**Product**
- A battery-powered fixed-wing survey drone that takes off and lands vertically.

**Who needs it**
- Small survey firms, farm advisers and university labs, ordering from a catalogue.
- They map long strips of land, have no runway, and work with one or two people and an ordinary estate car.

**Flight**
- Payload 2 kg; take-off mass at most 12 kg with it.
- Two hours on one charge, at an average draw of 700 W.
- At least 140 km of survey line in a flight.
- Withstands a 3 g pull-up, and a touchdown at 1 m/s with some sideways drift.
- Takes off from and lands on short grass, in gusts up to 10 m/s.
- Works at 0 to 40 °C, in sun and light rain.

**Size and handling**
- Assembled: span up to 2.8 m, length up to 1.6 m.
- Packed: no piece longer than 1.4 m.
- One person readies it within 15 minutes, without tools.
- There must be a plain way to make every propeller safe before hands come near.

**Must fit**
- The usual mapping camera, looking straight down: 0.7 kg, body 96 × 84 × 46 mm, lens 56 mm across standing 32 mm out of it, four M3 holes on 70 × 56 mm in its back.
- Buyers' 44.4 V chargers.

**Volume, cost and making**
- 200 a year.
- A middle-priced product: cost matters, but flight time and field repair sell it.
- The maker has a general workshop for metal, wood and plastics, with printing, bonding and painting. Outside suppliers offer castings, mouldings, composites, sheet metal, electronics and coatings.

---

**What two hours leave for hovering**

Two hours at 700 W take 1,400 Wh. A 12S pack of 33 Ah holds 44.4 × 33 = 1,465 Wh and weighs 4.5 kg. Hovering 12 kg on four 406 mm propellers needs about 1.1 kW of ideal power, so some 2 kW from the pack. Hover must therefore last minutes, and the wing must do the survey.

The wing has about 0.52 m² with its centre section. At a lift coefficient of 1.3, 12 kg stalls at 17 m/s. Cruise at 22 m/s leaves a margin and covers 158 km in two hours.

**Separate lift and cruise propellers**

A tail-sitter needs the fewest motors. On the ground, though, a 10 m/s gust pushes its upright wing with 61 Pa × 0.52 m² × 1.2 = 38 N. Acting 0.7 m up, that needs feet 0.23 m out on every side.

Tilting the lift rotors saves the cruise motor but adds loaded pivots. A lift propeller of 137 mm pitch at 8,500 rpm also advances only 19 m/s, less than cruise speed.

I choose four fixed lift rotors and one pusher. The pusher's 254 mm pitch gives 27 m/s at 6,300 rpm.

**Two booms that clear everything**

Each boom lies 435 mm from the centre line and carries rotors 766 mm apart. The front disc passes 30 mm ahead of the wing. The rear disc clears the pusher's by about 60 mm.

The motors lean 5° outward. At full thrust, 59 N × sin 5° × 0.383 m adds 2.0 N m of yaw to the rotor's own 1.45 N m, and costs 0.4 % of lift.

An inverted V tail joins the booms and needs only two moving surfaces.

**A wing that comes apart at the root**

A one-piece wing cannot pack into 1.4 m, so each wing joins the pod by two carbon tubes: a loose main one, and a rear one bonded into the wing. At 3 g, 110 N acts 0.62 m from the root and about 48 N near 0.17 m. That is 76 N m. The 20/18 mm main tube has a section modulus of 270 mm³, so it sees about 280 MPa if it works alone.

Outboard of the boom, 3 × 3 mm carbon caps on a plywood web take over. There 110 N × 0.288 m over 21.2 mm of depth gives 166 MPa.

Torsion is harder. One rear rotor twists the wing with 59 N × 0.4 m = 24 N m. Carbon cloth at 45° is wrapped round ribs and foam from root to boom. It should give 2,300 N m/rad a side, so the boom tilts 0.6°.

**Holding the booms by hand screws**

A 22/20 mm carbon tube runs from the front motor to the tail. One rotor bends it at the saddle with 59 N × 0.32 m = 19 N m, or 57 MPa.

Two M5 hand screws, 140 mm apart, hold each boom to its wing. The most that a rotor pulls on one is 59 × 331 / 140 = 140 N. The front post locates the boom. The rear boss stands in a slot, so spacing errors don't jam it.

**Skins, bones and fittings at 200 a year**

Fourteen skins per aircraft make 2,800 a year. Hand-laid laminate would be lighter but takes hours of labour for each. I form ASA sheet, which stands sunlight. It is 0.45 mm thick where foam backs it and 0.75 mm in pod and booms, whose halves have 2° of draft at the seam.

Frames and most ribs are laser-cut plywood that slots together; the rib over each boom is a fitting. The many different curved fittings are sintered PA12, because few of them would repay a mould. The motor plates, the pusher's cup and the tail couplers are aluminium, because screws clamp on them.

**Legs that bend, and a pusher that parks**

Each leg is 7075-T6 strip, 30 × 4 mm. At 200 N, 127 mm from its seat, it sees 25.4 N m / 80 mm³ = 318 MPa, against a yield of about 500. It gives about 17 mm. Four legs then absorb 4 × ½ × 200 N × 0.0167 m = 6.7 J; a 1 m/s touchdown of 12 kg brings 6 J, as long as the rotors still carry the weight.

The pusher's axis stands 215 mm over the soles and its radius is 190.5 mm. A blade pointing down clears the ground by 24.5 mm, and by about 8 mm with the legs bent. Longer legs would bend more under the same load. Instead an encoder reads the shaft, and the controller holds the blades level near the ground. A 10 m/s gust on one blade gives about 0.04 N m, against the motor's rated 1.2.

**Torque on every axis**

- Lift rotors: the centre of gravity lies near x = 459 (estimate), ahead of the rotors' middle at 517. The front pair carries 58 %, or 34 N each at 12 kg. That takes 0.83 N m, against 0.9 rated and 1.45 peak. At 12.65 kg it is 0.88 N m, too near the rating on an estimated centre: heating in hover has to be tested. Two ball bearings carry each shaft; there is no gearing.
- Pusher: about 0.9 N m in cruise (estimate), against 1.2 rated and 2.4 peak.
- Ailerons and ruddervators: at 25 m/s an aileron needs about 0.1 N m, and a ruddervator less. The servos give 0.5 N m through equal 16 mm arms.

**Bought parts and wiring**

Motors, controllers, propellers, servos, pack, autopilot, connectors and carbon tubes are bought.

All motors at their peak take 4 × 40 + 60 = 220 A, under the 250 A fuse. Each wing passes at most 80 A through 100 A contacts. Of the eight signal contacts in a root plug, three serve the lift controllers (two signals and a ground) and four the servos (two signals, 7.4 V and its return). The eighth, on the right, serves the safety switch, which shares the controllers' ground and has no lamp. The sockets at roots and saddles float 1 mm sideways, so tubes and posts do the locating. All leads run inside.

**Building and servicing**

The pod's frames are slotted together round the equipped deck, and then the skins are bonded on. Each wing's ribs, webs and cores are built and wrapped before its skins close. Its leads follow by draw cords.

A lift motor comes off upward on its plate. The boom controllers leave through side windows, and the power board leaves through the payload bay.

In the field both wings go on and are keyed. Then come the booms with four screws and the tail with two.

**Check against the brief**

- Payload and mass: missed. The budget is 10.7 kg with the 0.7 kg camera, so exactly 12.0 kg with 2 kg. My estimate of the formed and sintered airframe is 0.6 kg over that, and the 30 mm legs add 0.05 kg. Full payload then means 12.65 kg; the 12 kg limit allows 1.35 kg. This is the price of avoiding laminate. Bought laminate must take these 0.65 kg, and what the bigger pack adds, out of skins and large fittings; whether it can, and in which ones, has to be worked out, and the price rises.
- Two hours at 700 W: missed. Only 4 % of the pack remains, which is no proper landing reserve. The autopilot must turn home while the pack still holds the way back and a landing, both to be measured; two hours at 700 W then take a bigger, heavier pack, to be tested. Its bay has only about 6 mm to spare in length and height, and may have to grow.
- 140 km: to be tested. At 22 m/s and 700 W it takes 1.77 h and 1,240 Wh, which leaves 15 % of the pack for take-off, turns, the way back and landing.
- 3 g: to be tested by loading a wing.
- Touchdown: to be tested. Drift along the aircraft twists legs that are already at nearly two thirds of yield. Drift across it, at 0.3 of the load, adds 60 N × 0.13 m = 8 N m on one side. Legs 25 mm wide would then see 33.4 N m / 67 mm³ = 500 MPa, about yield; at 30 mm it is 33.4 N m / 80 mm³ = 418 MPa, for 54 g more in all. The twist, a landing on two legs first and the pull on the legs' M4 inserts must be worked out.
- Grass and gusts: to be tested. With the blades parked, over 170 mm is clear under them. If parking fails, a stopped blade clears only a hard, level pad, so over grass the autopilot must not start the last descent until the controller reports them parked. Ground runs of the pusher also need such a pad or a stand.
- Rain and temperature: to be tested. The top hatches have gaskets, but the motors are open and the lens ends 9 mm inside an open 64 mm hole, so the gap between lens and cover needs a soft seal. The bigger pack must allow for the charge that cold takes at 0 °C. The boom shells are bonded with elastic adhesive, so that they can grow along the carbon tube.
- Assembled size: met, 2.50 m span of 2.8 allowed and 1.42 m length of 1.6.
- Packed length: met, against 1.4 m. A wing with its rear tube is 1.21 m long, and a boom with its front propeller turned lengthwise 1.22 m.
- Fifteen minutes without tools: every field fastener turns or snaps by hand; the time is to be tested.
- Making safe: to be tested. A switch on the pod's side would bring a hand in under the wing. It sits on top of the right wing tip instead, 1,125 − 435 − 203 = 487 mm outside the lift discs. It holds all drive signals off until it is pressed, and the next press after landing holds them off again; the autopilot ignores it in flight. As it has no lamp, the autopilot's buzzer must answer each press with one signal for drives held off and another for drives live, both plain to hear at the tip. Nobody goes nearer without the first. The pusher's controller is to turn its blades level only while a drive signal reaches it, which must be proved on a bare shaft before a propeller goes on. Pulling the battery plug, under the front hatch, is the only hard isolation.
- Camera: met. Its plate has the four holes on 70 × 56 mm, and the lens ends 214 − 46 − 32 − 127 = 9 mm inside the belly, over a 64 mm hole.
- 44.4 V chargers: met in voltage, 12 × 3.7 V. A lead from their plugs to the pack's 10 mm contacts isn't in the model yet.
- Cost: not costed. Parts, tooling and hours at 200 a year must be summed before release.

One more weak spot: full thrust is twice the weight in all, but only 1.7 times the front rotors' share. Losing a lift rotor in hover means losing the aircraft. It must therefore take off and land by radio command, with everyone out of falling range, to be worked out from height and wind.

Still missing from the model that follows, and all needed before release:
- falling range
- charge for the way back and landing, bigger pack and room for it
- lighter skins and fittings
- charging lead, and the seal round the lens
- the legs' loads that are still to be worked out, and the sum of costs

design.py (build123d, millimetres) builds the pieces and their assembly, and ends with product, the parts list, where each made piece names the folder of its shop programs. Part 1 of 5:

FILE: design.py
"""Twin-boom lift-and-cruise VTOL survey drone. x runs aft from the nose cone's tip, y toward the right wing, z up."""
import math
from bisect import bisect
from collections import namedtuple
from functools import cache
from itertools import accumulate

from build123d import *


# ---------------------------------------------------------------- sizes: walls and glue lines
SKIN, HULL_SKIN = 0.45, 0.75
BOND = 0.19  # glue line on the free side of a formed skin
SEAM = 0.09  # half the glue line between two skins
GLUE = 0.1  # glue line between other pieces
LEAD_IN = 0.6  # at the mouth of a seat
LINED, HULL_LINED = SKIN + BOND, HULL_SKIN + BOND  # what is bonded into a skin lies so far under its outside
TAPE, TAPE_LAP = 0.15, 8  # glass tape behind each seam lies in the glue line, and laps so far onto each skin
CLOTH = 0.15  # carbon cloth at 45 degrees lies in the glue line of each inner wing
NYLON = 0.8  # wall of the sintered fairings
PLY = 3  # frames and ribs
SHUT_LINE = 0.7  # gap round hatches and covers
DRAFT = 2  # degrees, at the seam of pod and booms

# ---------------------------------------------------------------- sizes: pod
# x, half width, belly, crown, widest line, fullness above and below it, lean of the lower sides
POD = (
    (0, 6, 192, 204, 198, 2.0, 2.0, 0.00),
    (30, 30, 173, 229, 201, 2.1, 2.2, 0.04),
    (80, 54, 153, 266, 210, 2.3, 2.8, 0.12),
    (130, 69, 138, 289, 222, 2.5, 3.6, 0.16),
    (200, 82, 130, 307, 239, 2.6, 4.4, 0.17),
    (280, 90, 127, 315, 254, 2.7, 4.8, 0.17),
    (360, 94, 127, 315, 265, 2.9, 4.8, 0.17),
    (480, 94, 127, 308, 264, 3.0, 4.8, 0.17),
    (570, 89, 127, 296, 253, 2.9, 4.8, 0.15),
    (650, 77, 128, 282, 238, 2.7, 4.2, 0.12),
    (760, 54, 151, 263, 219, 2.5, 3.0, 0.08),
    (820, 40, 168, 250, 210, 2.3, 2.4, 0.03),
    (858, 28, 179, 235, 207, 2.0, 2.0, 0.00),
)
NOSE_Z, THRUST_Z, POD_END = POD[0][4], POD[-1][4], POD[-1][0]
POD_CORNER = 10.5  # of every opening that is routed in the pod
LEG_X = (298, 641)
LEG_WIDTH, LEG_SHEET, LEG_BEND, LEG_ANGLE = 30, 4, 20, 57
LEG_TOP, LEG_ROOT, LEG_HIP, LEG_TOE = 125, 6, 80, 190  # height of the seat, and places along y
LEG_SOLE = -8  # heights count from the airframe's datum; the soles lie under it, and the assembly is stood on them
LEG_TOE_CORNER = 6
LEG_SCREWS, LEG_HOLE = (17, 47), 4.5
LEG_NOTCH, LEG_SEAT, LEG_SEAT_HIGH = 13, (20, 106), 10  # half the belly's notch; the foot of a leg block
LEG_LAP, LAP_WALL, LAP_TOP = 12, 1.6, 165  # a block laps onto the skin so far from its notch, and so high up the sides
LEG_ARMS, TENON_Z, TENON = ((47, 8), (36, 10)), 144.5, 9  # two arms tie each block into the frames: their place and width, front and rear
LEG_FRAME, LEG_FRAME_FOOT, CHEEK = 5, 137, 2.2  # the frame over the front legs: its plywood, its lower edge, and the block's walls beside it
# openings, as corners (x, z) seen from the side; each runs out past the crown or belly
FRONT_OPENING = ((92, 257), (361, 297), (361, 335), (60, 335), (60, 290))
REAR_OPENING = ((450, 302), (530, 294.5), (620, 278), (756, 251), (756, 285), (450, 345))
PAYLOAD_OPENING = ((372, 112), (617, 112), (617, 140), (372, 140))
TRAY_OPENING = ((664, 112), (735, 112), (735, 155), (664, 139))
LEG_OPENINGS = [((x - LEG_NOTCH, 112), (x + LEG_NOTCH, 112), (x + LEG_NOTCH, 139), (x - LEG_NOTCH, 139)) for x in LEG_X]
FRAME_X = {"nose": 150, "front leg": LEG_X[0] - LEG_FRAME / 2, "front": 358, "rear": 618, "rear leg": 656, "tail": 740}  # front faces
FLOOR_Z, DECK_Z, WEB_Y = 156, 229, 62  # upper faces, and the webs' middles
TAB, TAB_PLAY = 24, 0.1  # frames and decks are slotted together
HATCH_WALL, HATCH_PIN_Y, PIN_AHEAD, PIN_D, PIN_HIGH = 0.9, 49, 12, 3, 13  # a latch's pin stands so far ahead of its frame
LATCH_D, LATCH_CASE, BOLT_D, LATCH_DEPTH, LATCH_THROW = 7, (-16, 8.5), 4, 10.5, 6.5  # case across and from the pin; the bolt, its depth and travel
GASKET, GASKET_WIDE = 0.75, 3  # 1 mm foam tape as squeezed
COAMING_LAP, COAMING_LAND = 5, 5  # its width under the skin and under the hatch
COAMING_DEPTH = HATCH_WALL + GASKET + 0.85
COAMING_SCREW, TONGUE_SCREW = (447, 35), (463, 35)  # on each side of the rear hatch's front edge
PUCK_X, PUCK_Y, PUCK_D, PUCK_Z = 395, 31, 58, 315
AERIAL_X, AERIAL_Z = 545, 172
PITOT_D, PITOT_TIP = 6, -66
PUSHER_BOLTS = 30  # circle of four M4
MOUNT_D, MOUNT_BORE, MOUNT_LONG, MOUNT_FLOOR = 50, 42, 12, 3  # the pusher's cup
MOUNT_CHAMFER = 0.5  # on both of its outer edges
MOUNT_VENT, MOUNT_SCREW_AT, MOUNT_SCREW_SEAT = 11.5, 7.5, 28.2  # its holes; its four radial screws from its face and its axis
MOUNT_CENTRE = 12  # the hole in its floor, which centres the encoder
# An encoder in the cup reads a magnet in the shaft's end, and the controller parks the blades level by it, clear of the ground
ENCODER_D, ENCODER_THICK, ENCODER_EARS, ENCODER_SPIGOT = 14, 2.5, (21, 7), (MOUNT_CENTRE - 0.15, 1.2, 0.4)
ENCODER_BOLTS, ENCODER_THREAD, ENCODER_TURN = 17, 2, 45  # two screws, between the vents
MAGNET, ENCODER_GAP = (6, 2.5), 1
DRIVE_PINS, DRIVE_PIN, DRIVE_HOLE = 15, (2.5, 4), 2.8  # two pins on the adapter clock the blades to the magnet

# ---------------------------------------------------------------- sizes: equipment
BATTERY, BATTERY_STOP, BATTERY_PLAY = (192, 112, 120), (14, 50, 6), 1
STRAP_X, STRAP_WIDTH, STRAP = (200, 270), 20, 1.2
STRAP_LONG, STRAP_LAP, BUCKLE = 600, 90, (26, 8, 2)  # 469 round pack and floor, 20 sewn round the buckle, the lap, and a tab to pull
BOARD_X, BOARD, BOARD_HOLES, STANDOFF = 411, (76, 68, 2.4), (66, 58), 6
PILOT_X, PILOT, PAD = 505, (85, 44, 14), 5
CAMERA_X, CAMERA, CAMERA_SCREWS, LENS_D = 500, (96, 84, 46), (70, 56), 56
DAMPER_X, DAMPERS, DAMPER_HEIGHT, PLATE, KEYHOLE = 505, (130, 90), 10, 2, 10
PUSHER_ESC_X, PUSHER_ESC, ESC_FINS, ESC_EAR_Y, ESC_EAR_Z = 699, (60, 50, 22), 5, 29.5, 9
COMPASS, COMPASS_Z = (22, 18, 7), 252
BATTERY_PLUG_Z, BATTERY_PLUG, BATTERY_PLUG_SCREW = 291, (40, 17), 25  # two 10 mm contacts; two M3, 50 apart
BRANCHES, BRANCH_PLUG, BRANCH_HIGH, BRANCH_GRIP, BRANCH_PITCH = ("right", "left", "pusher"), (21, 10), 17, 12, 11  # XT90
SWITCH_D, LEAD_HOLE, LEAD_SLOT, BOARD_SLOT = 8, (598, 46), (598, -48), (402, -46)
# where leads meet the power board, from its middle: (plus, minus, signal), and the socket of the autopilot's lead
BRANCH_AT = dict(zip(BRANCHES, ((-14, -26), (-14, 26), (9, -26))))
BOARD_PADS = {"battery": ((-24, 7), (-24, -9)), "regulator": ((18, 27), (24, 27)), "sensor": ((23.5, -7.5), (19.5, -7.5), (27.5, -7.5)),
              **{name: ((x + BRANCH_PITCH / 2, y), (x - BRANCH_PITCH / 2, y)) for name, (x, y) in BRANCH_AT.items()}}
WIRE_HOLES = {"battery": 5.6, "regulator": 1.15, "sensor": 1.15, **dict.fromkeys(BRANCHES, 6.2)}
BOARD_SOCKET, SENSOR, SENSOR_BORE = (33, -11), (20, 20, 10), 9
PILOT_SOCKETS = [(x, y) for y in (14, -14) for x in (-33, -20, -7, 7, 20, 33)]

# ---------------------------------------------------------------- sizes: wing and tail panels
# A panel has x along its chord, y along its span and z square to both. plan: y, leading edge, trailing edge.
Panel = namedtuple("Panel", "plan camber hinge_x hinge_z flap_y servo_y")
THICKNESS = 0.12  # of the chord
ROOT_Y, ROOT_Z, DIHEDRAL = 105, 270, 0.7
WING = Panel(((0, 347, 614), (175, 356, 611), (335, 367, 609), (495, 381, 608), (695, 404, 608), (885, 438, 608), (997, 471, 608),
              (1061, 497, 608), (1103, 524, 608), (1130, 554, 608), (1145, 586, 606)), 0.04, 570, 4.0, 619, 715)
FIN_CHORD = 156
FIN = Panel(((0, 0, FIN_CHORD), (600, 0, FIN_CHORD)), 0, 122, 0, 36, 323)
FLAP_BAY, FLAP_GAP = 378, 1.2  # span of an aileron or ruddervator with the gaps at its ends
COVE = 4.5  # the skins end so far ahead of a hinge
FEATHER, FEATHER_WIDE = 0.15, 2.5  # an edge of a skin that is scraped thin from inside
HINGE_ROD, LUG_WIDTH, LUGS = 2, 6, (22, 189, 356)
SKIN_SPAN, HALF_SPAN = WING.flap_y + FLAP_BAY, WING.plan[-1][0]
ROOT_GAP, SPIGOT = 0.5, 10
ROOT_FLARE, FAIRING_BOND = 0.0022, 0.15  # a root fairing swells by so much times the square of its reach; its glue line on the pod
FAIRING_EDGE = 0.8  # it ends so thick on the pod's shoulder, and the adhesive's fillet fairs it in
# joiners: x, z, outside diameter, reach from the root. The main one slides out of pod and wings; each wing has a rear one of its own
JOINER_REACH = 337
MAIN_JOINER, REAR_JOINER, REAR_PIN, JOINER_PLAY = (455, 282.6, 20, JOINER_REACH), (535, 278.8, 10, JOINER_REACH), 60, 0.1
END_PLAY = 2  # at each end of the main joiner: it never bottoms before the wings are home
SLEEVE = 1  # a sleeve is so much thicker than its joiner
ROOT_RIB, WEB = 5, 2  # plywood
RIBS = {"root": ROOT_RIB / 2, "aileron": 617.5}
RIB_WINDOWS, RIB_END = {"root": [], "aileron": [(416, 462), (486, 552)]}, 20  # ribs end so far short of the trailing edge
BOOM_RIB, HOUSING = 18, 2  # its width, and how deep the spar's webs enter it
# spar: a plywood web, half-lapped with the ribs at LAP_Z, and two square carbon caps on its rear face
SPAR_X, LAP_Z, CAP, CAP_LONG, CAP_Z = 472, 6, 3, 851, {1: (22.8, 14.1), -1: (-1.8, -1.8)}
WEB_HOLES, WEB_HOLE_Z, WEB_HOLE_D = [y for y in range(50, 830, 30) if min(abs(y - at) for at in (330, 510, 530, 617.5)) > 18], 8.5, 10  # to lighten it
SERVO_DUCT, DUCT_WIDE = ((409, 339, 5.5), (521, 668, 4)), 7  # for the aileron's lead
SWITCH_SPOT, SWITCH_DUCT = (525, 1020), ((500, 730), (522.5, 987))  # the safety switch on the right wing's tip, and the groove for its lead
MAIN_DUCT, MAIN_DUCT_ROOF = (383, 417), (14.5, 9)  # for the leads from root to boom: its walls, and its roof at both ends
CORE_START, CORE_CORNER = 13, 3.1  # the inner cores begin behind the plug's carrier and the stud's nut; corners of their pockets
PLUG_X, BOOM_PLUG_X, PLUG_Z = 402, 398, 7  # field connectors, at the root and on the boom
PLUG, PLUG_LONG, PLUG_NOSE_LONG, SOCKET_LONG, PLUG_GAP = (32, 14), 10, 6, 14, 0.5
PLUG_FLANGE, FLANGE_BACK, PLUG_SCREW = (44, 14, 1.5), 2.5, 19  # a plug's flange, how far it lies behind the mating face, and its two screws
CARRIER = (52, 20, 5)  # behind the root rib's window
SOCKET_EARS, FLOAT, EAR_PLAY = (38, 10, 1.5), 1, 0.2  # a socket floats sideways; its ears lie between a ledge and a keeper
KEEPER_BACK, KEEPER_SCREW, LEDGE = 1.8, 22.5, 2.7  # the keeper lies so far behind the socket's mouth
ROOT_PADS, ROOT_PAD, PAD_SQUEEZE = ((368, 5), (562, 7)), (6, 2), 0.3  # rubber bumpers keep the key under load
STUD_X, STUD_Z, STUD_D, STUD_NECK = 493, 10, 8, 5
KEY_LONG, KEY_THICK, KEY_TOP, KEY_Y, KEY_PLAY = 37, 3, 44, -4, 0.5
KEY_FORK, KEY_RAMP = 10, (7, 1)  # its reach past the stud; length and rise of the ramp on each face of its tip
KNEE, FIN_SWEEP, KNEE_BEND = (1198, 107, 545), 2, 30
FIN_SPAR_X, FIN_SPAR_D, FIN_DUCT = 36, 10, ((66, 408, 0), (47, 335, 1))
BRIDGE_SCREW = (43, -9)  # from the bridge's leading edge and its seam
# linkage: servo arm and horn make a parallelogram
ARM, PUSHROD, HORN_THICK, BALL_WIDTH, LINK_LONG = 16, 54, 2, 4, 15
SERVO_WINDOW, WINDOW_CORNER = (-17, 31, -41, 10), 3.5  # x and y from the servo's arm
SERVO_LUGS = ((-11, -20), (25, -20))
COVER_SCREWS = tuple((x, y) for x in (-12, 26) for y in (-36, 5))

# ---------------------------------------------------------------- sizes: booms, about their own axis
BOOM_Y, BOOM_Z = 330, -36  # from the wing's root and chord plane
BOOM = (
    (65, 3.5, -2, 5, 1.5, 2.0, 2.0, 0),
    (78, 12, -8, 10, 1, 2.0, 2.0, 0),
    (100, 21, -14, 15, 1, 2.2, 2.1, 0),
    (134, 27, -18, 18, 1, 2.6, 2.2, 0),
    (175, 22, -18, 18, 0, 2.7, 2.5, 0),
    (225, 19, -18, 18, 0, 2.8, 2.7, 0),
    (325, 19, -18, 18, 0, 2.8, 2.7, 0),
    (355, 19, -18, 23, 0, 2.8, 2.7, 0),
    (385, 20, -18, 36, 0, 3.0, 2.8, 0),
    (420, 20, -18, 44, 0, 3.4, 3.0, 0),
    (570, 20, -18, 44, 0, 3.4, 3.0, 0),
    (610, 19, -18, 30, 0, 3.0, 2.8, 0),
    (660, 19, -18, 18, 0, 2.8, 2.7, 0),
    (820, 19, -18, 18, 0, 2.8, 2.7, 0),
    (860, 22, -18, 18, 0, 2.7, 2.5, 0),
    (900, 27, -18, 18, 0, 2.6, 2.2, 0),
    (950, 20, -17, 17, 0, 2.4, 2.2, 0),
    (1036, 13, -13, 13, 0, 2.0, 2.0, 0),
)
PYLON_TOP = 27.5  # the saddle closes the pylon above this
# the saddle's notch in the shells, as corners (x, z): its nose dips and both ends stand upright, so that the saddle has no feather edge
PYLON_NOTCH = ((366, PYLON_TOP - 4), (378, PYLON_TOP - 4), (390, PYLON_TOP), (602, PYLON_TOP), (602, 48), (366, 48))
BOOM_SCREW_X, BOSS_D, BOOM_SCREW_HOLE = (429, 569), 12, 5.8
BOSS_PLAY, BOSS_FLOAT = 0.3, 0.6  # the front post places a boom; the rear boss only aims it, and floats so far fore and aft in a slot
POST_D, PEG_AT, PEG_D, PEG_TOP = 11, (440, 5), 4, 38  # the saddle's post, and the peg that keeps a boom off the wrong wing
ROTOR_X, ROTOR_LEAN, MOTOR_Z = (134, 900), 5, 16
MOTOR_BOLTS, MOTOR_D = 25, 55  # circle of four M3
SEAT_HALF, SEAT_Z, HOOP, SEAT_SHELF = 34, 9, 10, 1.2  # a shelf so thick runs under each side of the motor's plate
MOTOR_PLATE, PLATE_SCREWS, LEAD_WAY = (64, 32), (56, 24), 13
TUBE_D, TUBE_BORE, TUBE_LEAD_X = 22, 20, 800
DOWEL, DOWEL_LONG, DOWEL_HOLE = 2, 24, 2.05  # cross pins place and clock all that is bonded onto a tube
ESC_X, ESC = 523, (66, 8.5, 24)
ESC_Y, ESC_Z, ESC_FINGER = 12.4, 8, 10
BOOM_CORNER = 3.5
COUPLER_X, COUPLER_LONG, COUPLER_D, COLLAR_LONG, COLLAR_D = 1112, 38, 30, 20, 26
LOCK_AT, STUB_D, STUB_LONG, STUB_IN, FOOT_DOWEL = 20, 20, 80, 34, 14
FOOT_D, FOOT_END = 25, 1339
LIFT_PROP, LIFT_PITCH, PUSHER_PROP, PUSHER_PITCH = 406, 137, 381, 254
BLADE_ANGLES, PUSHER_ANGLE = (0, 6, 6, 0), -3  # front right, rear right, front left, rear left
WAVE_WASHER = 0.5  # pressed flat under each hand screw


# ---------------------------------------------------------------- places
LOW = (Align.CENTER, Align.CENTER, Align.MIN)
HIGH = (Align.CENTER, Align.CENTER, Align.MAX)
CUT = Mode.SUBTRACT


def aim(origin, z_dir, x_dir=None):
    """A place whose z points along z_dir."""
    return Location(Plane(Vector(origin), x_dir=x_dir, z_dir=z_dir))


def flip(v):
    return Vector(v.X, -v.Y, v.Z)


def twin(place):
    """The place on the left that answers to one on the right."""
    p = Plane(place)
    return aim(flip(p.origin), flip(p.z_dir), flip(p.x_dir))


def pairs(*places):
    """The places on the right, then their twins on the left."""
    return [*places, *map(twin, places)]


def left_hand(piece):
    with BuildPart() as part:
        add(piece.mirror(Plane.XZ))
    return part.part


def block(x0, x1, y0, y1, z0, z1, mode=Mode.ADD):
    with Locations(((x0 + x1) / 2, (y0 + y1) / 2, (z0 + z1) / 2)):
        Box(abs(x1 - x0), abs(y1 - y0), abs(z1 - z0), mode=mode)


def round_bar(a, b, d, mode=Mode.ADD):
    """A cylinder from point a to point b."""
    a, b = Vector(a), Vector(b)
    with Locations(aim(a, b - a)):
        Cylinder(d / 2, (b - a).length, align=LOW, mode=mode)


def post(x, y, z0, z1, d, mode=Mode.ADD):
    round_bar((x, y, z0), (x, y, z1), d, mode)


def seat_bore(mouth, end, d):
    """Cuts a bore with a lead-in at its mouth."""
    round_bar(mouth, end, d, CUT)
    with Locations(aim(mouth, Vector(end) - Vector(mouth)) * Pos(0, 0, -0.1)):
        Cone(d / 2 + LEAD_IN + 0.1, d / 2 - 0.1, LEAD_IN + 0.2, align=LOW, mode=CUT)


def turned(profile, mode=Mode.ADD):
    """Revolves (radius, z) corners about z."""
    with BuildSketch(Plane.XZ) as half:
        Polygon(*profile, align=None)
    revolve(half.sketch, Axis.Z, mode=mode)


# ---------------------------------------------------------------- fair curves and lofts
def fair(rows, x):
    """The row at x, on curves that pass through the given rows and never overshoot them."""
    k = min(max(bisect([r[0] for r in rows], x) - 1, 0), len(rows) - 2)
    rate = lambda i, c: (rows[i + 1][c] - rows[i][c]) / (rows[i + 1][0] - rows[i][0])

    def slope(i, c):
        p, q = rate(max(i - 1, 0), c), rate(min(i, len(rows) - 2), c)
        return 2 * p * q / (p + q) if p * q > 0 else 0

    h = rows[k + 1][0] - rows[k][0]
    t = (x - rows[k][0]) / h
    return [(1 + 2 * t) * (1 - t) ** 2 * rows[k][c] + t * (1 - t) ** 2 * h * slope(k, c)
            + t * t * (3 - 2 * t) * rows[k + 1][c] + t * t * (t - 1) * h * slope(k + 1, c) for c in range(1, len(rows[0]))]


def steps(a, b, count):
    return [a + (b - a) * k / count for k in range(count + 1)]


def spaced(points, count):
    """Points at even steps along a fine polyline."""
    run = [0, *accumulate(math.dist(a, b) for a, b in zip(points, points[1:]))]
    found = [(min(bisect(run, s) - 1, len(run) - 2), s) for s in steps(0, run[-1], count)]
    return [tuple(u + (v - u) * (s - run[i]) / (run[i + 1] - run[i]) for u, v in zip(points[i], points[i + 1])) for i, s in found]


def ring(*runs):
    """A closed outline: a spline through each run of points, and a line from each run to the next."""
    runs, edges = [[Vector(p) for p in run] for run in runs], []
    for run, following in zip(runs, runs[1:] + runs[:1]):
        if len(run) > 1:
            edges.append(Edge.make_spline(run, parameters=list(range(len(run)))))
        edges.append(Edge.make_line(run[-1], following[0]))
    return Wire(edges)


# ---------------------------------------------------------------- hulls: the pod and the booms
HULL_POINTS = 28


@cache
def hull_outside(rows, x):
    """(y, z) from crown to belly on the right side of a hull."""
    half, belly, crown, mid, full_up, full_down, lean = fair(rows, x)
    fine = []
    for turn in steps(math.pi / 2, -math.pi / 2, 600):
        high, full = (crown - mid, full_up) if turn > 0 else (belly - mid, full_down)
        rise = abs(math.sin(turn)) ** (2 / full)
        y = half * round(math.cos(turn), 12) ** (2 / full) * (1 - (turn < 0) * lean * rise ** 1.5)
        fine.append((y, mid + rise * (high - math.copysign(y * math.tan(math.radians(DRAFT)), high))))
    return spaced(fine, HULL_POINTS)


@cache
def hull(rows, x, inset=0.0):
    """Points from crown to belly at x, inset under the outside."""
    here, ahead, behind = (hull_outside(rows, x + dx) for dx in (0, -1, 1))
    line = [(-here[1][0], here[1][1]), *here, (-here[-2][0], here[-2][1])]
    points = []
    for k, (y, z) in enumerate(here):
        out = Vector(0, line[k][1] - line[k + 2][1], line[k + 2][0] - line[k][0]).normalized()
        taper = (out.Y * (behind[k][0] - ahead[k][0]) + out.Z * (behind[k][1] - ahead[k][1])) / 2
        points.append(Vector(x, y, z) - out * inset * math.hypot(1, taper))
    return points


def hull_stations(rows, pitch):
    """Places for sections, closer where the hull swells or tapers."""
    fine = [(x, *fair(rows, x)[:3]) for x in steps(rows[0][0], rows[-1][0], 400)]
    return [p[0] for p in spaced(fine, round((rows[-1][0] - rows[0][0]) / pitch))]


def to_seam(points):
    return [Vector(p.X, max(p.Y, SEAM), p.Z) for p in points]


def hull_skin(rows, pitch):
    """The right half of a hull's skin, open at both ends."""
    return Solid.make_loft([ring(to_seam(hull(rows, x)), to_seam(hull(rows, x, HULL_SKIN))[::-1]) for x in hull_stations(rows, pitch)])


def over(points, side, count=HULL_POINTS // 2):
    """A section's run from left to right over its crown (side 1) or under its belly (side -1)."""
    half = points[::side][:count + 1]
    return [flip(p) for p in half[:0:-1]] + half


def hull_cap(rows, x0, x1, side, inset=0.0, wall=None, count=HULL_POINTS // 2, pitch=15):
    """The top or bottom of a hull from x0 to x1, solid or as a shell."""
    runs = lambda x: [over(hull(rows, x, inset), side, count)] + ([over(hull(rows, x, inset + wall), side, count)[::-1]] if wall else [])
    return Solid.make_loft([ring(*runs(x)) for x in steps(x0, x1, max(round((x1 - x0) / pitch), 3))])


def hull_ring(points):
    return Wire([Edge.make_spline(points + [flip(p) for p in points[-2:0:-1]], periodic=True)])


def hull_body(rows, x0, x1, inset=0.0, pitch=12):
    return Solid.make_loft([hull_ring(hull(rows, x, inset)) for x in steps(x0, x1, max(round((x1 - x0) / pitch), 3))])


def crossing(points, past):
    """Where the spline through the points comes past a mark."""
    line, low, high = Edge.make_spline(points), 0, 1
    for _ in range(16):
        middle = (low + high) / 2
        low, high = (low, middle) if past(line @ middle) else (middle, high)
    return line @ low


def hull_z(rows, x, y, side, inset=0.0):
    """Height of the top or bottom of a hull at x and y."""
    return crossing(over(hull(rows, x, inset), side), lambda p: p.Y > y).Z


def seam_tape(rows, x0, x1, side):
    """Behind the seam along a hull's crown (side 1) or belly (side -1)."""
    def run(x, inset):
        line = Edge.make_spline(over(hull(rows, x, inset), side, 8))
        return [line @ (0.5 + s / line.length) for s in steps(-TAPE_LAP, TAPE_LAP, 4)]

    inset = HULL_SKIN + (BOND - TAPE) / 2
    with BuildPart() as tape:
        add(Solid.make_loft([ring(run(x, inset), run(x, inset + TAPE)[::-1]) for x in steps(x0, x1, max(round((x1 - x0) / 12), 3))]))
    return tape.part


def hull_y(rows, x, z, inset=0.0):
    """Half width of a hull at x and z."""
    return crossing(hull(rows, x, inset), lambda p: p.Z < z).Y


# ---------------------------------------------------------------- aerofoils: NACA four-digit, with an edge two skins thick
def foil_height(panel, y, u, side):
    """Height of the upper (side 1) or lower (side -1) face at the fraction u of the chord."""
    nose, tail = fair(panel.plan, y)
    half = 5 * THICKNESS * (0.2969 * math.sqrt(u) - 0.126 * u - 0.3516 * u ** 2 + 0.2843 * u ** 3 - 0.1036 * u ** 4)
    camber = panel.camber * (1 - ((u - 0.4) / (0.4 if u < 0.4 else 0.6)) ** 2)
    return (tail - nose) * (camber + side * half) + side * (SKIN + SEAM) * u


def foil_z(panel, x, y, side, inset=0.0):
    """Height of a face at x and y, inset under it; not for the nose."""
    nose, tail = fair(panel.plan, y)
    z, ahead = (foil_height(panel, y, (x - dx - nose) / (tail - nose), side) for dx in (0, 0.1))
    return z - side * inset * math.hypot(1, (z - ahead) / 0.1)


def foil(panel, y, side, inset=0.0, end=None):
    """Points from the nose aft to x = end, inset under the face."""
    nose, tail = fair(panel.plan, y)
    last = 1 if end is None else (end - nose) / (tail - nose)
    point = lambda u: Vector(nose + (tail - nose) * u, y, foil_height(panel, y, u, side))
    points = [Vector(nose + inset, y, 0)]
    for turn in steps(0, math.pi / 2, 18)[1:]:
        u = last * (1 - math.cos(turn))
        along = (point(u + 1e-5) - point(u - 1e-5)).normalized()
        points.append(point(u) + Vector(along.Z, 0, -along.X) * side * inset)
    return points


def foil_round(panel, y, inset=0.0, end=None):
    """A whole section's points: from the rear of the upper face round the nose to the rear of the lower."""
    return foil(panel, y, 1, inset, end)[:0:-1] + foil(panel, y, -1, inset, end)


def foil_body(panel, ys, inset=0.0, short=0.0):
    """A panel's solid through sections at ys, ending short of the trailing edge."""
    return Solid.make_loft([ring(foil_round(panel, y, inset, fair(panel.plan, y)[1] - short)) for y in ys])


def to_rim(points, side):
    return [Vector(p.X, p.Y, side * max(side * p.Z, SEAM)) for p in points]


def foil_skin(panel, ys, side):
    """The upper or lower skin, open at both ends."""
    sections = []
    for y in ys:
        tail = fair(panel.plan, y)[1]
        inside = to_rim(foil(panel, y, side, SKIN, tail - SKIN * (side < 0)), side)
        inside[-1] = Vector(inside[-1].X, y, side * SEAM)
        sections.append(ring(to_rim(foil(panel, y, side), side), [(tail, y, side * SEAM)], inside[::-1]))
    return Solid.make_loft(sections)


def nose_tape(panel, ys):
    """Behind the seam of a leading edge."""
    def run(y, inset):
        line = Edge.make_spline(foil_round(panel, y, inset))
        nose = line.param_at_point((fair(panel.plan, y)[0] + inset, y, 0))
        return [line @ (nose + s / line.length) for s in steps(-TAPE_LAP, TAPE_LAP, 10)]

    inset = SKIN + (BOND - TAPE) / 2
    with BuildPart() as tape:
        add(Solid.make_loft([ring(run(y, inset), run(y, inset + TAPE)[::-1]) for y in ys]))
    return tape.part


def foil_slab(panel, x0, x1, y0, y1, one, other):
    """What lies between two faces, each (side, inset), from x0 to x1 and y0 to y1."""
    run = lambda y, face: [(x, y, foil_z(panel, x, y, *face)) for x in steps(x0, x1, 6)]
    return Solid.make_loft([ring(run(y, one), run(y, other)[::-1]) for y in steps(y0, y1, max(round((y1 - y0) / 60), 2))])


# ---------------------------------------------------------------- where the links lie
WING_AT = Pos(0, ROOT_Y, ROOT_Z) * Rot(DIHEDRAL, 0, 0)
BOOM_AT = WING_AT * Pos(0, BOOM_Y, BOOM_Z)
FIN_DROP = math.degrees(math.atan2(KNEE[2] - BOOM_AT.position.Z, BOOM_AT.position.Y - KNEE[1]))
FIN_SPAN = math.hypot(KNEE[2] - BOOM_AT.position.Z, BOOM_AT.position.Y - KNEE[1])
FIN_AT = Pos(KNEE) * Rot(-FIN_DROP, 0, 0) * Rot(0, 0, FIN_SWEEP)
ALONG_X = aim((0, 0, 0), (1, 0, 0), (0, 0, 1))
DOWN = Rot(180, 0, 0)
FOOT_X = COUPLER_X + COUPLER_LONG + COLLAR_LONG


def spot(place, *point):
    return (place * Pos(*point)).position


def radial(place, z, r, turn=0):
    """On a round piece's side at z; z of the new place points outward."""
    return place * Rot(0, 0, turn) * aim((r, 0, z), (1, 0, 0))


def brick(x0, x1, y0, y1, z0, z1):
    return Solid.make_box(x1 - x0, y1 - y0, z1 - z0, Plane((x0, y0, z0)))


def corners(x0, x1, y0, y1):
    return (x0, y0), (x1, y0), (x1, y1), (x0, y1)


def grid(long, wide, x=0, y=0):
    return corners(x - long / 2, x + long / 2, y - wide / 2, y + wide / 2)


def bolt_circle(d):
    return grid(d / math.sqrt(2), d / math.sqrt(2))


def rounded_outline(points, radius, less=0.0):
    with BuildSketch() as outline:
        Polygon(*points, align=None)
        fillet(outline.vertices(), radius)
        if less:
            offset(amount=-less)
    return outline.sketch.face()


def across(points, radius, less=0.0):
    """A prism along y through an outline of (x, z) corners."""
    return Solid.extrude(Plane.XZ.offset(-150) * rounded_outline(points, radius, less), (0, -300, 0))


def upright(points, radius, less=0.0):
    """A prism along z through an outline of (x, y) corners."""
    return Solid.extrude(Plane.XY.offset(-50) * rounded_outline(points, radius, less), (0, 0, 100))


def level(x):
    """On the right boom's axis at x, square to the floor."""
    return Pos(x, BOOM_AT.position.Y, BOOM_AT.position.Z)


def dowel_hole(at):
    round_bar(spot(at, 0, -40, 0), spot(at, 0, 40, 0), DOWEL_HOLE, CUT)


# ---------------------------------------------------------------- pod: skins
PLUG_OPENING = grid(44, 22, PLUG_X, ROOT_Z + PLUG_Z)
POD_OPENINGS = [FRONT_OPENING, REAR_OPENING, PAYLOAD_OPENING, *LEG_OPENINGS, TRAY_OPENING, PLUG_OPENING, grid(24, 24, *MAIN_JOINER[:2])]
# taped seams as (from, to, crown or belly)
POD_SEAMS = {"Nose crown": (19, 72, 1), "Middle crown": (368, 443, 1), "Tail crown": (763, 839, 1), "Front keel": (19, 272, -1), "Middle keel": (324, 362, -1), "Tail keel": (744, 839, -1)}
PUSHER_AT = Pos(POD_END, 0, THRUST_Z) * ALONG_X
MOUNT_TURNS = (45, 135, 225, 315)
MOUNT_SCREWS = [radial(PUSHER_AT, -MOUNT_SCREW_AT, MOUNT_SCREW_SEAT, turn) for turn in MOUNT_TURNS]


@cache
def pod_normal(x, z):
    """The point on the pod's right side at x and z, and the way out there."""
    y = lambda dx, dz: hull_y(POD, x + dx, z + dz)
    return Vector(x, y(0, 0), z), Vector(y(-8, 0) - y(8, 0), 16, y(0, -8) - y(0, 8)).normalized()


@cache
def on_back(x, y):
    """A screw's seat on the pod's back."""
    z = lambda dx, dy: hull_z(POD, x + dx, y + dy, 1)
    return aim((x, y, z(0, 0) + 0.05), (z(-4, 0) - z(4, 0), z(0, -4) - z(0, 4), 8))


def screw_bosses(places, under):
    """For tapping screws from the pod's back; they begin so far under it."""
    for at in places:
        round_bar(spot(at, 0, 0, -under), spot(at, 0, 0, -7), 5)
        round_bar(at.position, spot(at, 0, 0, -8), 1.7, CUT)


def pod_holes(left):
    """Drilled holes as (mouth, way in, diameter, depth), drawn on the right; the aerial's is in the left half alone."""
    x, z, d, _ = REAR_JOINER
    holes = [((x, 105, z), (0, -1, 0), d + 3, 50), ((PUCK_X, PUCK_Y, PUCK_Z + 2), (0, 0, -1), 8, 14)]
    screws = [(on_back(*COAMING_SCREW), 2.4), *[(screw, 6.5) for screw in MOUNT_SCREWS if screw.position.Y > 0]]
    holes += [(tuple(spot(at, 0, 0, 6)), tuple(at.position - spot(at, 0, 0, 1)), size, 10) for at, size in screws]
    point, out = pod_normal(AERIAL_X, AERIAL_Z)
    return holes + [(tuple(point + out * 3), tuple(-out), 6.6, 10)] * left


def drill(holes):
    for mouth, way, d, depth in holes:
        round_bar(mouth, Vector(mouth) + Vector(way) * depth, d, CUT)


@cache
def pod_skin():
    with BuildPart() as skin:
        add(hull_skin(POD, 16))
        for opening in POD_OPENINGS:
            add(across(opening, POD_CORNER), mode=CUT)
    return skin.part


def pod_half(left):
    with BuildPart() as half:
        add(pod_skin())
        drill(pod_holes(left))
    return half.part


def make_right_pod_half():
    return pod_half(False)


def make_left_pod_half():
    return left_hand(pod_half(True))


def make_nose_bush():
    with BuildPart() as bush:
        add(hull_body(POD, 3, 18, HULL_LINED))
        add(hull_body(POD, 10, 19, HULL_LINED + 1.5), mode=CUT)
        round_bar((9, 0, NOSE_Z), (18, 0, NOSE_Z), PITOT_D + 3)
        with BuildSketch(Plane.XY.offset(NOSE_Z)) as collar:
            Polygon((-4, 0), (4, 0), (4, 4.1), (-0.2, 4.1), (-0.2, 5.6), (-4, 4), align=None)
        revolve(collar.sketch, Axis((0, 0, NOSE_Z), (1, 0, 0)))
        round_bar((-5, 0, NOSE_Z), (20, 0, NOSE_Z), PITOT_D + GLUE, CUT)
    return bush.part


def make_firewall():
    """A ring in the pod's tail. The pusher's cup slides in from behind up to a shoulder, and four screws hold it from outside."""
    with BuildPart() as wall:
        add(hull_body(POD, POD_END - 18, POD_END, HULL_LINED))
        add(hull_body(POD, POD_END - 19, POD_END - MOUNT_LONG - 2, HULL_LINED + 1.4), mode=CUT)
        round_bar((POD_END - 20, 0, THRUST_Z), (POD_END, 0, THRUST_Z), MOUNT_BORE + 2, CUT)
        seat_bore((POD_END, 0, THRUST_Z), (POD_END - MOUNT_LONG, 0, THRUST_Z), MOUNT_D + 0.2)
        with Locations(*MOUNT_SCREWS):
            Cylinder(3.2, 6, align=LOW, mode=CUT)
            Cylinder(1.6, 12, mode=CUT)
    return wall.part


MOUNT_PROFILE = ((MOUNT_CENTRE / 2, 0), (MOUNT_D / 2 - MOUNT_CHAMFER, 0), (MOUNT_D / 2, -MOUNT_CHAMFER), (MOUNT_D / 2, MOUNT_CHAMFER - MOUNT_LONG),
                 (MOUNT_D / 2 - MOUNT_CHAMFER, -MOUNT_LONG), (MOUNT_BORE / 2, -MOUNT_LONG), (MOUNT_BORE / 2, -MOUNT_FLOOR), (MOUNT_CENTRE / 2, -MOUNT_FLOOR))
MOUNT_HOLES = [*[(x, y, 4.5) for x, y in bolt_circle(PUSHER_BOLTS)], *[(PUSHER_BOLTS / 2 * x, PUSHER_BOLTS / 2 * y, MOUNT_VENT) for x, y in ((1, 0), (0, 1), (-1, 0), (0, -1))]]
ENCODER_HOLES = [tuple(spot(Rot(0, 0, ENCODER_TURN), way * ENCODER_BOLTS / 2, 0, 0))[:2] for way in (1, -1)]


def make_pusher_mount():
    """The motor bolts to this cup, metal on metal; its leads and cooling air pass the large holes. The encoder is screwed to its floor from inside."""
    with BuildPart() as cup:
        turned(MOUNT_PROFILE)
        for x, y, d in MOUNT_HOLES:
            post(x, y, -MOUNT_FLOOR - 1, 1, d, CUT)
        for x, y in ENCODER_HOLES:
            post(x, y, -MOUNT_FLOOR - 1, 1, ENCODER_THREAD, CUT)
        with Locations(*[radial(Location(), -MOUNT_SCREW_AT, MOUNT_BORE / 2, turn) for turn in MOUNT_TURNS]):
            Cylinder(1.5, 9, mode=CUT)
    return cup.part


# ---------------------------------------------------------------- pod: hatches
@cache
def latch_at(frame, y=0, side=1):
    """Where a latch's pin meets its bolt; z points out of the pod, and the bolt shoots aft into the frame."""
    x = FRAME_X[frame] - PIN_AHEAD
    return aim((x, y, round(hull_z(POD, x, y, side) - side * LATCH_DEPTH, 1)), (0, 0, side), (1, 0, 0))


@cache
def opening_edge(opening):
    """(x, y) along the right edge of an opening in the pod's back, from its front to its rear."""
    line, crown = rounded_outline(opening, POD_CORNER).outer_wire(), lambda x: fair(POD, x)[2]
    marks = [line @ t for t in steps(0, 1, 1200)[:-1]]
    first = next(k for k, p in enumerate(marks) if p.Y < crown(p.X) <= crown(p.X) + marks[k - 1].Y - crown(marks[k - 1].X))
    under = [p for p in marks[first:] + marks[:first] if p.Y < crown(p.X) - 0.3]
    edge = [(p.X, hull_y(POD, round(p.X, 1), p.Y)) for k, p in enumerate(under) if k % 8 == 0 or min(k, len(under) - k) < 50]
    edge = [(under[0].X, 0), *edge, (under[-1].X, 0)]
    return spaced(edge if edge[0] < edge[-1] else edge[::-1], 44)


@cache
def opening_rim(opening, more):
    """Points on the pod's back, each with the way out there, so far outside an opening's right edge. Inside it the corners are eased."""
    edge = opening_edge(opening)
    back = hull_cap(POD, edge[0][0] - 10, edge[-1][0] + 10, 1).faces().sort_by(SortBy.AREA)[-1]
    threes = lambda points: zip([flip(points[1]), *points], points, [*points[1:], flip(points[-2])])

    def land(start, way):
        point, out = back.find_intersection_points(Axis(start, way))[0]
        return point, out * math.copysign(1, out.Z)

    line, outs = zip(*[land((x, y, 400), (0, 0, -1)) for x, y in edge])
    if more < 0:
        line = [(a + b * 2 + c) / 4 for a, b, c in threes(line)]
    return [land(b + out.cross(c - a).normalized() * more + out * 5, -out) for (a, b, c), out in zip(threes(line), outs)]


def round_opening(opening, *section):
    """Sweeps a section round an opening, in eight lengths; its corners as (outside the edge, under the pod's outside)."""
    def rail(more, depth):
        half = [point - out * depth for point, out in opening_rim(opening, more)]
        line, long = (half + [flip(p) for p in half[-2:0:-1]]) * 2, len(half) // 4
        return [Edge.make_spline(line[k:k + long + 1], [(line[at + 1] - line[at - 1]) / 2 for at in (k, k + long)], parameters=list(range(long + 1)), scale=False)
                for k in range(0, 8 * long, long)]

    rails = [rail(*corner) for corner in section]
    with BuildPart() as part:
        add(Solid(Shell([Face.make_surface_from_curves(a, b) for one, other in zip(rails, rails[1:] + rails[:1]) for a, b in zip(one, other)])))
    return part.part


def coaming(opening):
    """Bonded under the skin all round an opening. It carries the gasket, and the step outside that is a gutter."""
    land = HATCH_WALL + GASKET
    return round_opening(opening, (COAMING_LAP, HULL_LINED), (0.5, HULL_LINED), (0.5, land), (-COAMING_LAND, land), (-COAMING_LAND, COAMING_DEPTH), (0.5, COAMING_DEPTH), (COAMING_LAP, COAMING_DEPTH))


def make_front_coaming():
    return coaming(FRONT_OPENING)


def make_rear_coaming():
    """Two screws back its bond where the hatch's tongue pulls on it."""
    with BuildPart() as part:
        add(coaming(REAR_OPENING))
        screw_bosses(pairs(on_back(*COAMING_SCREW)), COAMING_DEPTH - 0.5)
    return part.part


def make_gasket(opening):
    inner, outer = -COAMING_LAND, GASKET_WIDE - COAMING_LAND
    return round_opening(opening, (outer, HATCH_WALL), (inner, HATCH_WALL), (inner, HATCH_WALL + GASKET), (outer, HATCH_WALL + GASKET))


def hatch(opening, side, count=HULL_POINTS // 2, gap=SHUT_LINE):
    """The pod's skin inside an opening."""
    xs = [x for x, _ in opening]
    with BuildPart() as part:
        add(hull_cap(POD, min(xs) - 2, max(xs) + 2, side, 0, HATCH_WALL, count))
        add(across(opening, POD_CORNER, gap), mode=Mode.INTERSECT)
    return part.part


def tongue(side, front, under, root=0.5, half=9):
    """Hooks in at an opening's front, so far under the pod's outside; its root begins less deep, and has that half width."""
    layer = lambda x0, x1, inset, wall, y: hull_cap(POD, front + x0, front + x1, side, inset, wall, 4) & brick(front - 20, front + 30, -y, y, 100, 340)
    add(layer(10, 16, root, under + 2 - root, half))
    add(layer(-5, 15, under + 1.3, 1.4, 10))
    add(layer(-4.5, -1.5, under + 0.1, 1.8, 4))


def latch_slot(at):
    """The way of a latch's pin."""
    with BuildSketch(Plane(at)) as slot:
        with Locations((-LATCH_THROW / 2, 0)):
            SlotCenterToCenter(LATCH_THROW, PIN_D + 0.6)
    extrude(slot.sketch, amount=30, mode=CUT)


def latch_cradle(at, side):
    """A channel under a hatch, into which the latch's case is bonded."""
    (x, y, z), (x0, x1), half = at.position, LATCH_CASE, LATCH_D / 2 + GLUE
    add(hull_cap(POD, x + x0 - 3, x + x1 + 2, side, 0.5) & at * brick(x0 - 1.2, x1, -half - 1.2, half + 1.2, -2, 30))
    latch_bed(at)


def latch_bed(at):
    (x0, x1), half = LATCH_CASE, LATCH_D / 2 + GLUE
    round_bar(spot(at, x0 - GLUE, 0, 0), spot(at, x1 + 2, 0, 0), 2 * half, CUT)
    add(at * brick(x0 - GLUE, x1 + 2, -half, half, -10, 0), mode=CUT)
    latch_slot(at)


def guide_screws():
    """The three screws that hold a pin's guide under the front hatch."""
    return [on_back(FRAME_X["front"] - PIN_AHEAD + dx, HATCH_PIN_Y + dy) for dx, dy in ((-13, -7), (-13, 8), (4, 10))]


def make_front_hatch():
    with BuildPart() as part:
        add(hatch(FRONT_OPENING, 1))
        tongue(1, opening_edge(FRONT_OPENING)[0][0], COAMING_DEPTH)
        for at in pairs(latch_at("front", HATCH_PIN_Y)):
            latch_slot(at)
        with Locations(*pairs(*guide_screws())):
            Cylinder(1.2, 8, mode=CUT)
    return part.part


@cache
def make_right_pin_guide():
    """Carries a latch under the front hatch."""
    at, (x0, x1), half = latch_at("front", HATCH_PIN_Y), LATCH_CASE, LATCH_D / 2 + GLUE + 1.2
    x = at.position.X
    with BuildPart() as guide:
        add(hull_cap(POD, x + x0 - 3, x + x1 + 2, 1, HATCH_WALL + 0.05, 6.4))
        add(at * brick(x0 - 1.2, x1, -12, 14, -20, 30), mode=Mode.INTERSECT)
        add(at * brick(x0 - 1.2, x1, -half, half, -2, 6))
        latch_bed(at)
        with Locations(*guide_screws()):
            Cylinder(0.85, 16, mode=CUT)
    return guide.part


def make_left_pin_guide():
    return left_hand(make_right_pin_guide())

def make_rear_hatch():
    """Its long edges lie over the pod's bevelled ones, and are blunted."""
    edge = [Vector(x, hull_y(POD, x, z + 1.1), 240) for x, z in spaced(REAR_OPENING[:4], 16)]
    edge = [edge[0] - Vector(8, 0, 0), *edge[1:]]
    with BuildPart() as part:
        add(hatch(REAR_OPENING, 1, gap=0.4))
        extrude(Face(ring(edge, [flip(p) for p in edge[::-1]])), amount=90, dir=(0, 0, 1), mode=Mode.INTERSECT)
        latch_cradle(latch_at("tail"), 1)
        with Locations(*pairs(on_back(*TONGUE_SCREW))):
            Cylinder(1.2, 8, mode=CUT)
    return part.part


def make_hatch_tongue():
    """Screwed under the rear hatch, whose front edge it stiffens."""
    with BuildPart() as part:
        tongue(1, REAR_OPENING[0][0], COAMING_DEPTH, HATCH_WALL + 0.05, TONGUE_SCREW[1] + 4)
        screw_bosses(pairs(on_back(*TONGUE_SCREW)), HATCH_WALL + 0.15)
    return part.part


def make_payload_cover():
    with BuildPart() as part:
        add(hatch(PAYLOAD_OPENING, -1, 11))
        tongue(-1, PAYLOAD_OPENING[0][0], HULL_LINED)
        latch_cradle(latch_at("rear", 0, -1), -1)
        post(CAMERA_X, 0, 110, 150, LENS_D + 8, CUT)
    return part.part


@cache
def pusher_controller_at():
    """On the belly behind the legs, square to its slope."""
    z = lambda dx: fair(POD, PUSHER_ESC_X + dx)[1]
    slope = round(math.degrees(math.atan2(z(25) - z(-25), 50)))
    return Pos(PUSHER_ESC_X, 0, round(z(0), 1)) * Rot(0, -slope, 0)


def make_controller_tray():
    """Fills a notch in the belly, and holds the pusher's controller with its fins in the stream that the propeller draws."""
    x0, x1, at, (long, wide, _) = TRAY_OPENING[0][0] - 4, FRAME_X["tail"] - GLUE, pusher_controller_at(), PUSHER_ESC
    with BuildPart() as tray:
        add(hull_cap(POD, x0 - 1, x1 + 1, -1, 0, HULL_LINED + 0.4, 9))
        add(across(TRAY_OPENING, POD_CORNER, GLUE), mode=Mode.INTERSECT)
        add(hull_cap(POD, x0, x1, -1, HULL_LINED, 0.9, 8))
        rim = (at * brick(-long / 2 - 1.5, long / 2 + 1.5, -wide / 2 - 1.5, wide / 2 + 1.5, -5, ESC_EAR_Z)).fuse(at * brick(-4, 4, -ESC_EAR_Y - 3.5, ESC_EAR_Y + 3.5, -5, ESC_EAR_Z))
        add(hull_cap(POD, x0 + 1, x1 - 1, -1, 0.6) & rim)
        with Locations(at):
            Box(long + 0.6, wide + 0.6, 40, mode=CUT)
        for y in (ESC_EAR_Y, -ESC_EAR_Y):
            round_bar(spot(at, 0, y, ESC_EAR_Z), spot(at, 0, y, -5), 1.7, CUT)
    return tray.part


# ---------------------------------------------------------------- pod: plywood frames and decks
TAB_Y = {"floor": 28, "deck": 34}
WEB_TAB_Z = DECK_Z + 18


def frame_outline(x, inset):
    line = hull(POD, x, inset)
    return Face(Wire([Edge.make_spline([(p.Y, p.Z) for p in line + [flip(p) for p in line[-2:0:-1]]], periodic=True)]))


def frame_rebate(x, low, high, inset):
    """What a frame gives up between two heights to a piece that is bonded under the skin."""
    return Face(Wire.make_polygon(corners(-150, 150, low, high))) - frame_outline(x, inset + GLUE)


def frame(name, windows, slots, holes=()):
    """A bulkhead in its own y and z, lowered on top for a coaming; windows as (y0, y1, z0, z1), slots as (y, z, wide, high), holes as (y, z, d)."""
    x = min((FRAME_X[name], FRAME_X[name] + PLY), key=lambda x: fair(POD, x)[0])
    step = fair([p for p in (FRONT_OPENING if x < BOARD_X else REAR_OPENING)[:2 if x < BOARD_X else 4]], x)[0] - 12
    with BuildPart() as part:
        with BuildSketch(Plane.YZ) as flat:
            add(frame_outline(x, HULL_LINED))
            add(frame_rebate(x, step, step + 100, COAMING_DEPTH), mode=CUT)
            if name == "rear leg":
                add(frame_rebate(x, 0, LAP_TOP + 0.3, HULL_LINED + LAP_WALL), mode=CUT)
            for window in windows:
                add(rounded_outline(corners(*window), 8), mode=CUT)
            for y, z, wide, high in slots:
                with Locations(*{(y, z), (-y, z)}):
                    Rectangle(wide + 2 * TAB_PLAY, high + 2 * TAB_PLAY, mode=CUT)
            for y, z, d in holes:
                with Locations(*{(y, z), (-y, z)}):
                    Circle(d / 2, mode=CUT)
        extrude(flat.sketch, amount=PLY)
    return part.part


FLOOR_SLOT = (TAB_Y["floor"], FLOOR_Z - PLY / 2, TAB, PLY)
DECK_SLOTS = [(TAB_Y["deck"], DECK_Z - PLY / 2, TAB, PLY), (WEB_Y, WEB_TAB_Z, PLY, TAB)]
MORTISES = [(y, TENON_Z, wide, TENON) for y, wide in LEG_ARMS]
CRADLE_Y = BATTERY[1] / 2 + BATTERY_PLAY


def bolt_hole(frame, y=0, side=1):
    return y, latch_at(frame, y, side).position.Z, BOLT_D + 0.2


def make_nose_frame():
    return frame("nose", [(-40, 40, 164, 224), (-44, 44, 249, 276)], [FLOOR_SLOT], [(62, 236, 7)])


def make_front_frame():
    return frame("front", [(-70, -36, 164, 218), (36, 70, 164, 218), (-22, 22, 164, 218), (-52, 52, 237, 275)],
                 [FLOOR_SLOT, *DECK_SLOTS, MORTISES[0], (0, BATTERY_PLUG_Z, *BATTERY_PLUG)], [(76, 240, 14), (BATTERY_PLUG_SCREW, BATTERY_PLUG_Z, 3.4), bolt_hole("front", HATCH_PIN_Y)])


def make_rear_frame():
    return frame("rear", [(-48, 48, 164, 217), (-50, -14, 235, 268), (14, 50, 235, 268)], [*DECK_SLOTS, MORTISES[1]], [bolt_hole("rear", 0, -1)])


def make_front_leg_frame():
    """Stands in the front leg block, right over the legs. It carries the battery's floor, and its two horns hold the pack sideways."""
    x, floor = FRAME_X["front leg"], FLOOR_Z - PLY
    side = [(CRADLE_Y, floor), (CRADLE_Y, floor + 40), (76, floor + 75), (80, floor + 105), (100, floor + 105), (100, 340)]
    with BuildPart() as part:
        with BuildSketch(Plane.YZ) as flat:
            add(frame_outline(x, HULL_LINED))
            add(frame_rebate(x, 0, LAP_TOP + 0.3, HULL_LINED + LAP_WALL), mode=CUT)
            Polygon(*side, *[(-y, z) for y, z in side[::-1]], align=None, mode=CUT)
            with Locations((0, LEG_FRAME_FOOT)):
                Rectangle(LEG_SEAT[1] + 2 * TAB_PLAY, 40, align=(Align.CENTER, Align.MAX), mode=CUT)
        extrude(flat.sketch, amount=LEG_FRAME)
    return part.part


def make_rear_leg_frame():
    """The rear leg block lies between this frame and the rear one."""
    return frame("rear leg", [(-48, 48, 164, 258)], [MORTISES[1]])


def make_tail_frame():
    return frame("tail", [(-36, 36, 200, 244), (-30, 30, 163, 193)], [], [bolt_hole("tail")])


def deck(first, last, half_width, tab_y):
    """The outline of a deck between two frames, with its tabs. half_width gives its edge at any x."""
    x0, x1 = FRAME_X[first] + PLY, FRAME_X[last]
    edge = [Vector(x, half_width(x)) for x in steps(x0, x1, 8)]
    with BuildSketch() as flat:
        add(Face(ring([flip(p) for p in edge], edge[::-1])))
        with Locations(*{(x, y) for x in (x0, x1) for y in (tab_y, -tab_y)}):
            Rectangle(2 * PLY, TAB)
    return flat.sketch


def make_battery_floor():
    with BuildPart() as floor:
        with BuildSketch() as flat:
            add(deck("nose", "front", lambda x: min(hull_y(POD, x, FLOOR_Z - PLY, HULL_LINED + 0.3), 66), TAB_Y["floor"]))
            with Locations(*[(x, y * (BATTERY[1] + STRAP) / 2) for x in STRAP_X for y in (1, -1)]):
                Rectangle(STRAP_WIDTH + 2, 3, mode=CUT)
            with Locations(*[(LEG_X[0], way * (CRADLE_Y + 10 - TAB_PLAY)) for way in (1, -1)]):
                Rectangle(LEG_FRAME + 2 * TAB_PLAY, 20, mode=CUT)
            for x0, x1, half in ((164, 186, 34), (214, 256, 44), (314, 346, 42)):
                add(rounded_outline(corners(x0, x1, -half, half), 8), mode=CUT)
        extrude(flat.sketch, amount=-PLY)
    return floor.part


def make_avionics_deck():
    with BuildPart() as part:
        with BuildSketch() as flat:
            add(deck("front", "rear", lambda x: WEB_Y + 6, TAB_Y["deck"]))
            with Locations(*grid(*BOARD_HOLES, BOARD_X), *grid(*DAMPERS, DAMPER_X)):
                Circle(1.7, mode=CUT)
            with Locations(LEAD_HOLE):
                Circle(5, mode=CUT)
            with Locations((BOARD_X, 0)):
                RectangleRounded(56, 62, 3, mode=CUT)
                RectangleRounded(72, 42, 3, mode=CUT)
            with Locations((PILOT_X, 0)):
                RectangleRounded(48, 44, 8, mode=CUT)
            with Locations((PILOT_X, -43)):
                SlotOverall(100, 22, mode=CUT)
            with Locations(LEAD_SLOT, BOARD_SLOT, (BOARD_SLOT[0], -BOARD_SLOT[1])):
                SlotOverall(30, 14, mode=CUT)
        extrude(flat.sketch, amount=-PLY)
    return part.part


def make_root_web():
    """Takes the joiners' load into the frames."""
    x0, x1 = FRAME_X["front"] + PLY, FRAME_X["rear"]
    top = [(x, hull_z(POD, x, WEB_Y + PLY / 2, 1, COAMING_DEPTH + 0.3)) for x in steps(x1, x0, 8)]
    with BuildPart() as web:
        with BuildSketch(Plane.XZ) as flat:
            add(Face(ring([(x0, DECK_Z)], [(x1, DECK_Z)], top)))
            with Locations((x0, WEB_TAB_Z), (x1, WEB_TAB_Z)):
                Rectangle(2 * PLY, TAB)
            for x, z, d, _ in (MAIN_JOINER, REAR_JOINER):
                with Locations((x, z)):
                    Circle((d + SLEEVE) / 2 + GLUE, mode=CUT)
            for window in ((372, 432, 237, 288), (478, 518, 239, 280), (548, 600, 237, 260)):
                add(rounded_outline(corners(*window), 8), mode=CUT)
        extrude(flat.sketch, amount=PLY / 2, both=True)
    return web.part


BATTERY_X = (FRAME_X["nose"] + PLY + FRAME_X["front"]) / 2


def make_battery_stop():
    """Foam at both ends of the bay takes up a pack that is up to 6 longer."""
    with BuildPart() as stop:
        with BuildSketch() as flat:
            RectangleRounded(*BATTERY_STOP[:2], 3)
        extrude(flat.sketch, amount=BATTERY_STOP[2])
    return stop.part


# ---------------------------------------------------------------- legs
def leg_block(k, lap, frames):
    """Fills a notch in the belly and laps onto the skin all round it. Its arms run from x to x, and end in tenons through the frames."""
    x, top, (arm_y, arm_wide) = LEG_X[k], FLOOR_Z - PLY, LEG_ARMS[k]
    add(hull_cap(POD, x - LEG_NOTCH - 3, x + LEG_NOTCH + 3, -1, 0, 2, 11))
    add(across(LEG_OPENINGS[k], POD_CORNER, GLUE), mode=Mode.INTERSECT)
    add(hull_cap(POD, lap[0] - 1, lap[1] + 1, -1, HULL_LINED, LAP_WALL, 10) & brick(*lap, -100, 100, LEG_TOP, LAP_TOP))
    with Locations((x, 0, LEG_TOP)):
        Box(*LEG_SEAT, LEG_SEAT_HIGH, align=LOW)
    for y in (arm_y, -arm_y):
        for name in frames:
            face, way = (FRAME_X[name], 1) if FRAME_X[name] > x else (FRAME_X[name] + PLY, -1)
            block(x, face, y - arm_wide / 2, y + arm_wide / 2, LEG_TOP + LEG_SEAT_HIGH + 1.5 * k - 0.5, top)
            with BuildSketch(Plane.XZ.offset(-y)) as tenon:
                Polygon(*[(face + way * dx, TENON_Z + up * (TENON / 2 - LEAD_IN * (dx == PLY))) for up in (1, -1) for dx in (0, PLY - LEAD_IN, PLY)[::up]], align=None)
            extrude(tenon.sketch, amount=arm_wide / 2, both=True)


def leg_inserts(x):
    for y in (*LEG_SCREWS, *(-y for y in LEG_SCREWS)):
        seat_bore((x, y, LEG_TOP), (x, y, LEG_TOP + 8), 5)
        post(x, y, LEG_TOP, LEG_TOP + LEG_SEAT_HIGH - 1, 4.2, CUT)


def leg_beam(x, long):
    """Fills the belly from side to side, up to the underside of the battery's floor."""
    add(hull_cap(POD, x - long / 2 - 1, x + long / 2 + 1, -1, HULL_LINED + LAP_WALL / 2, count=10) & brick(x - long / 2, x + long / 2, -100, 100, LEG_TOP, FLOOR_Z - PLY))


def make_front_leg_block():
    """Its frame is bonded between two cheeks."""
    x, reach = LEG_X[0], LEG_NOTCH + LEG_LAP
    with BuildPart() as part:
        leg_block(0, (x - reach, x + reach), ["front"])
        block(x - LEG_FRAME, x + LEG_FRAME, -LEG_SEAT[1] / 2, LEG_SEAT[1] / 2, LEG_TOP + 1, LEG_FRAME_FOOT)
        for way in (1, -1):
            leg_beam(x + way * (LEG_FRAME / 2 + GLUE + CHEEK / 2), CHEEK)
        block(x - LEG_FRAME / 2 - GLUE, x + LEG_FRAME / 2 + GLUE, -LEG_SEAT[1] / 2, LEG_SEAT[1] / 2, LEG_FRAME_FOOT, FLOOR_Z, CUT)
        leg_inserts(x)
    return part.part
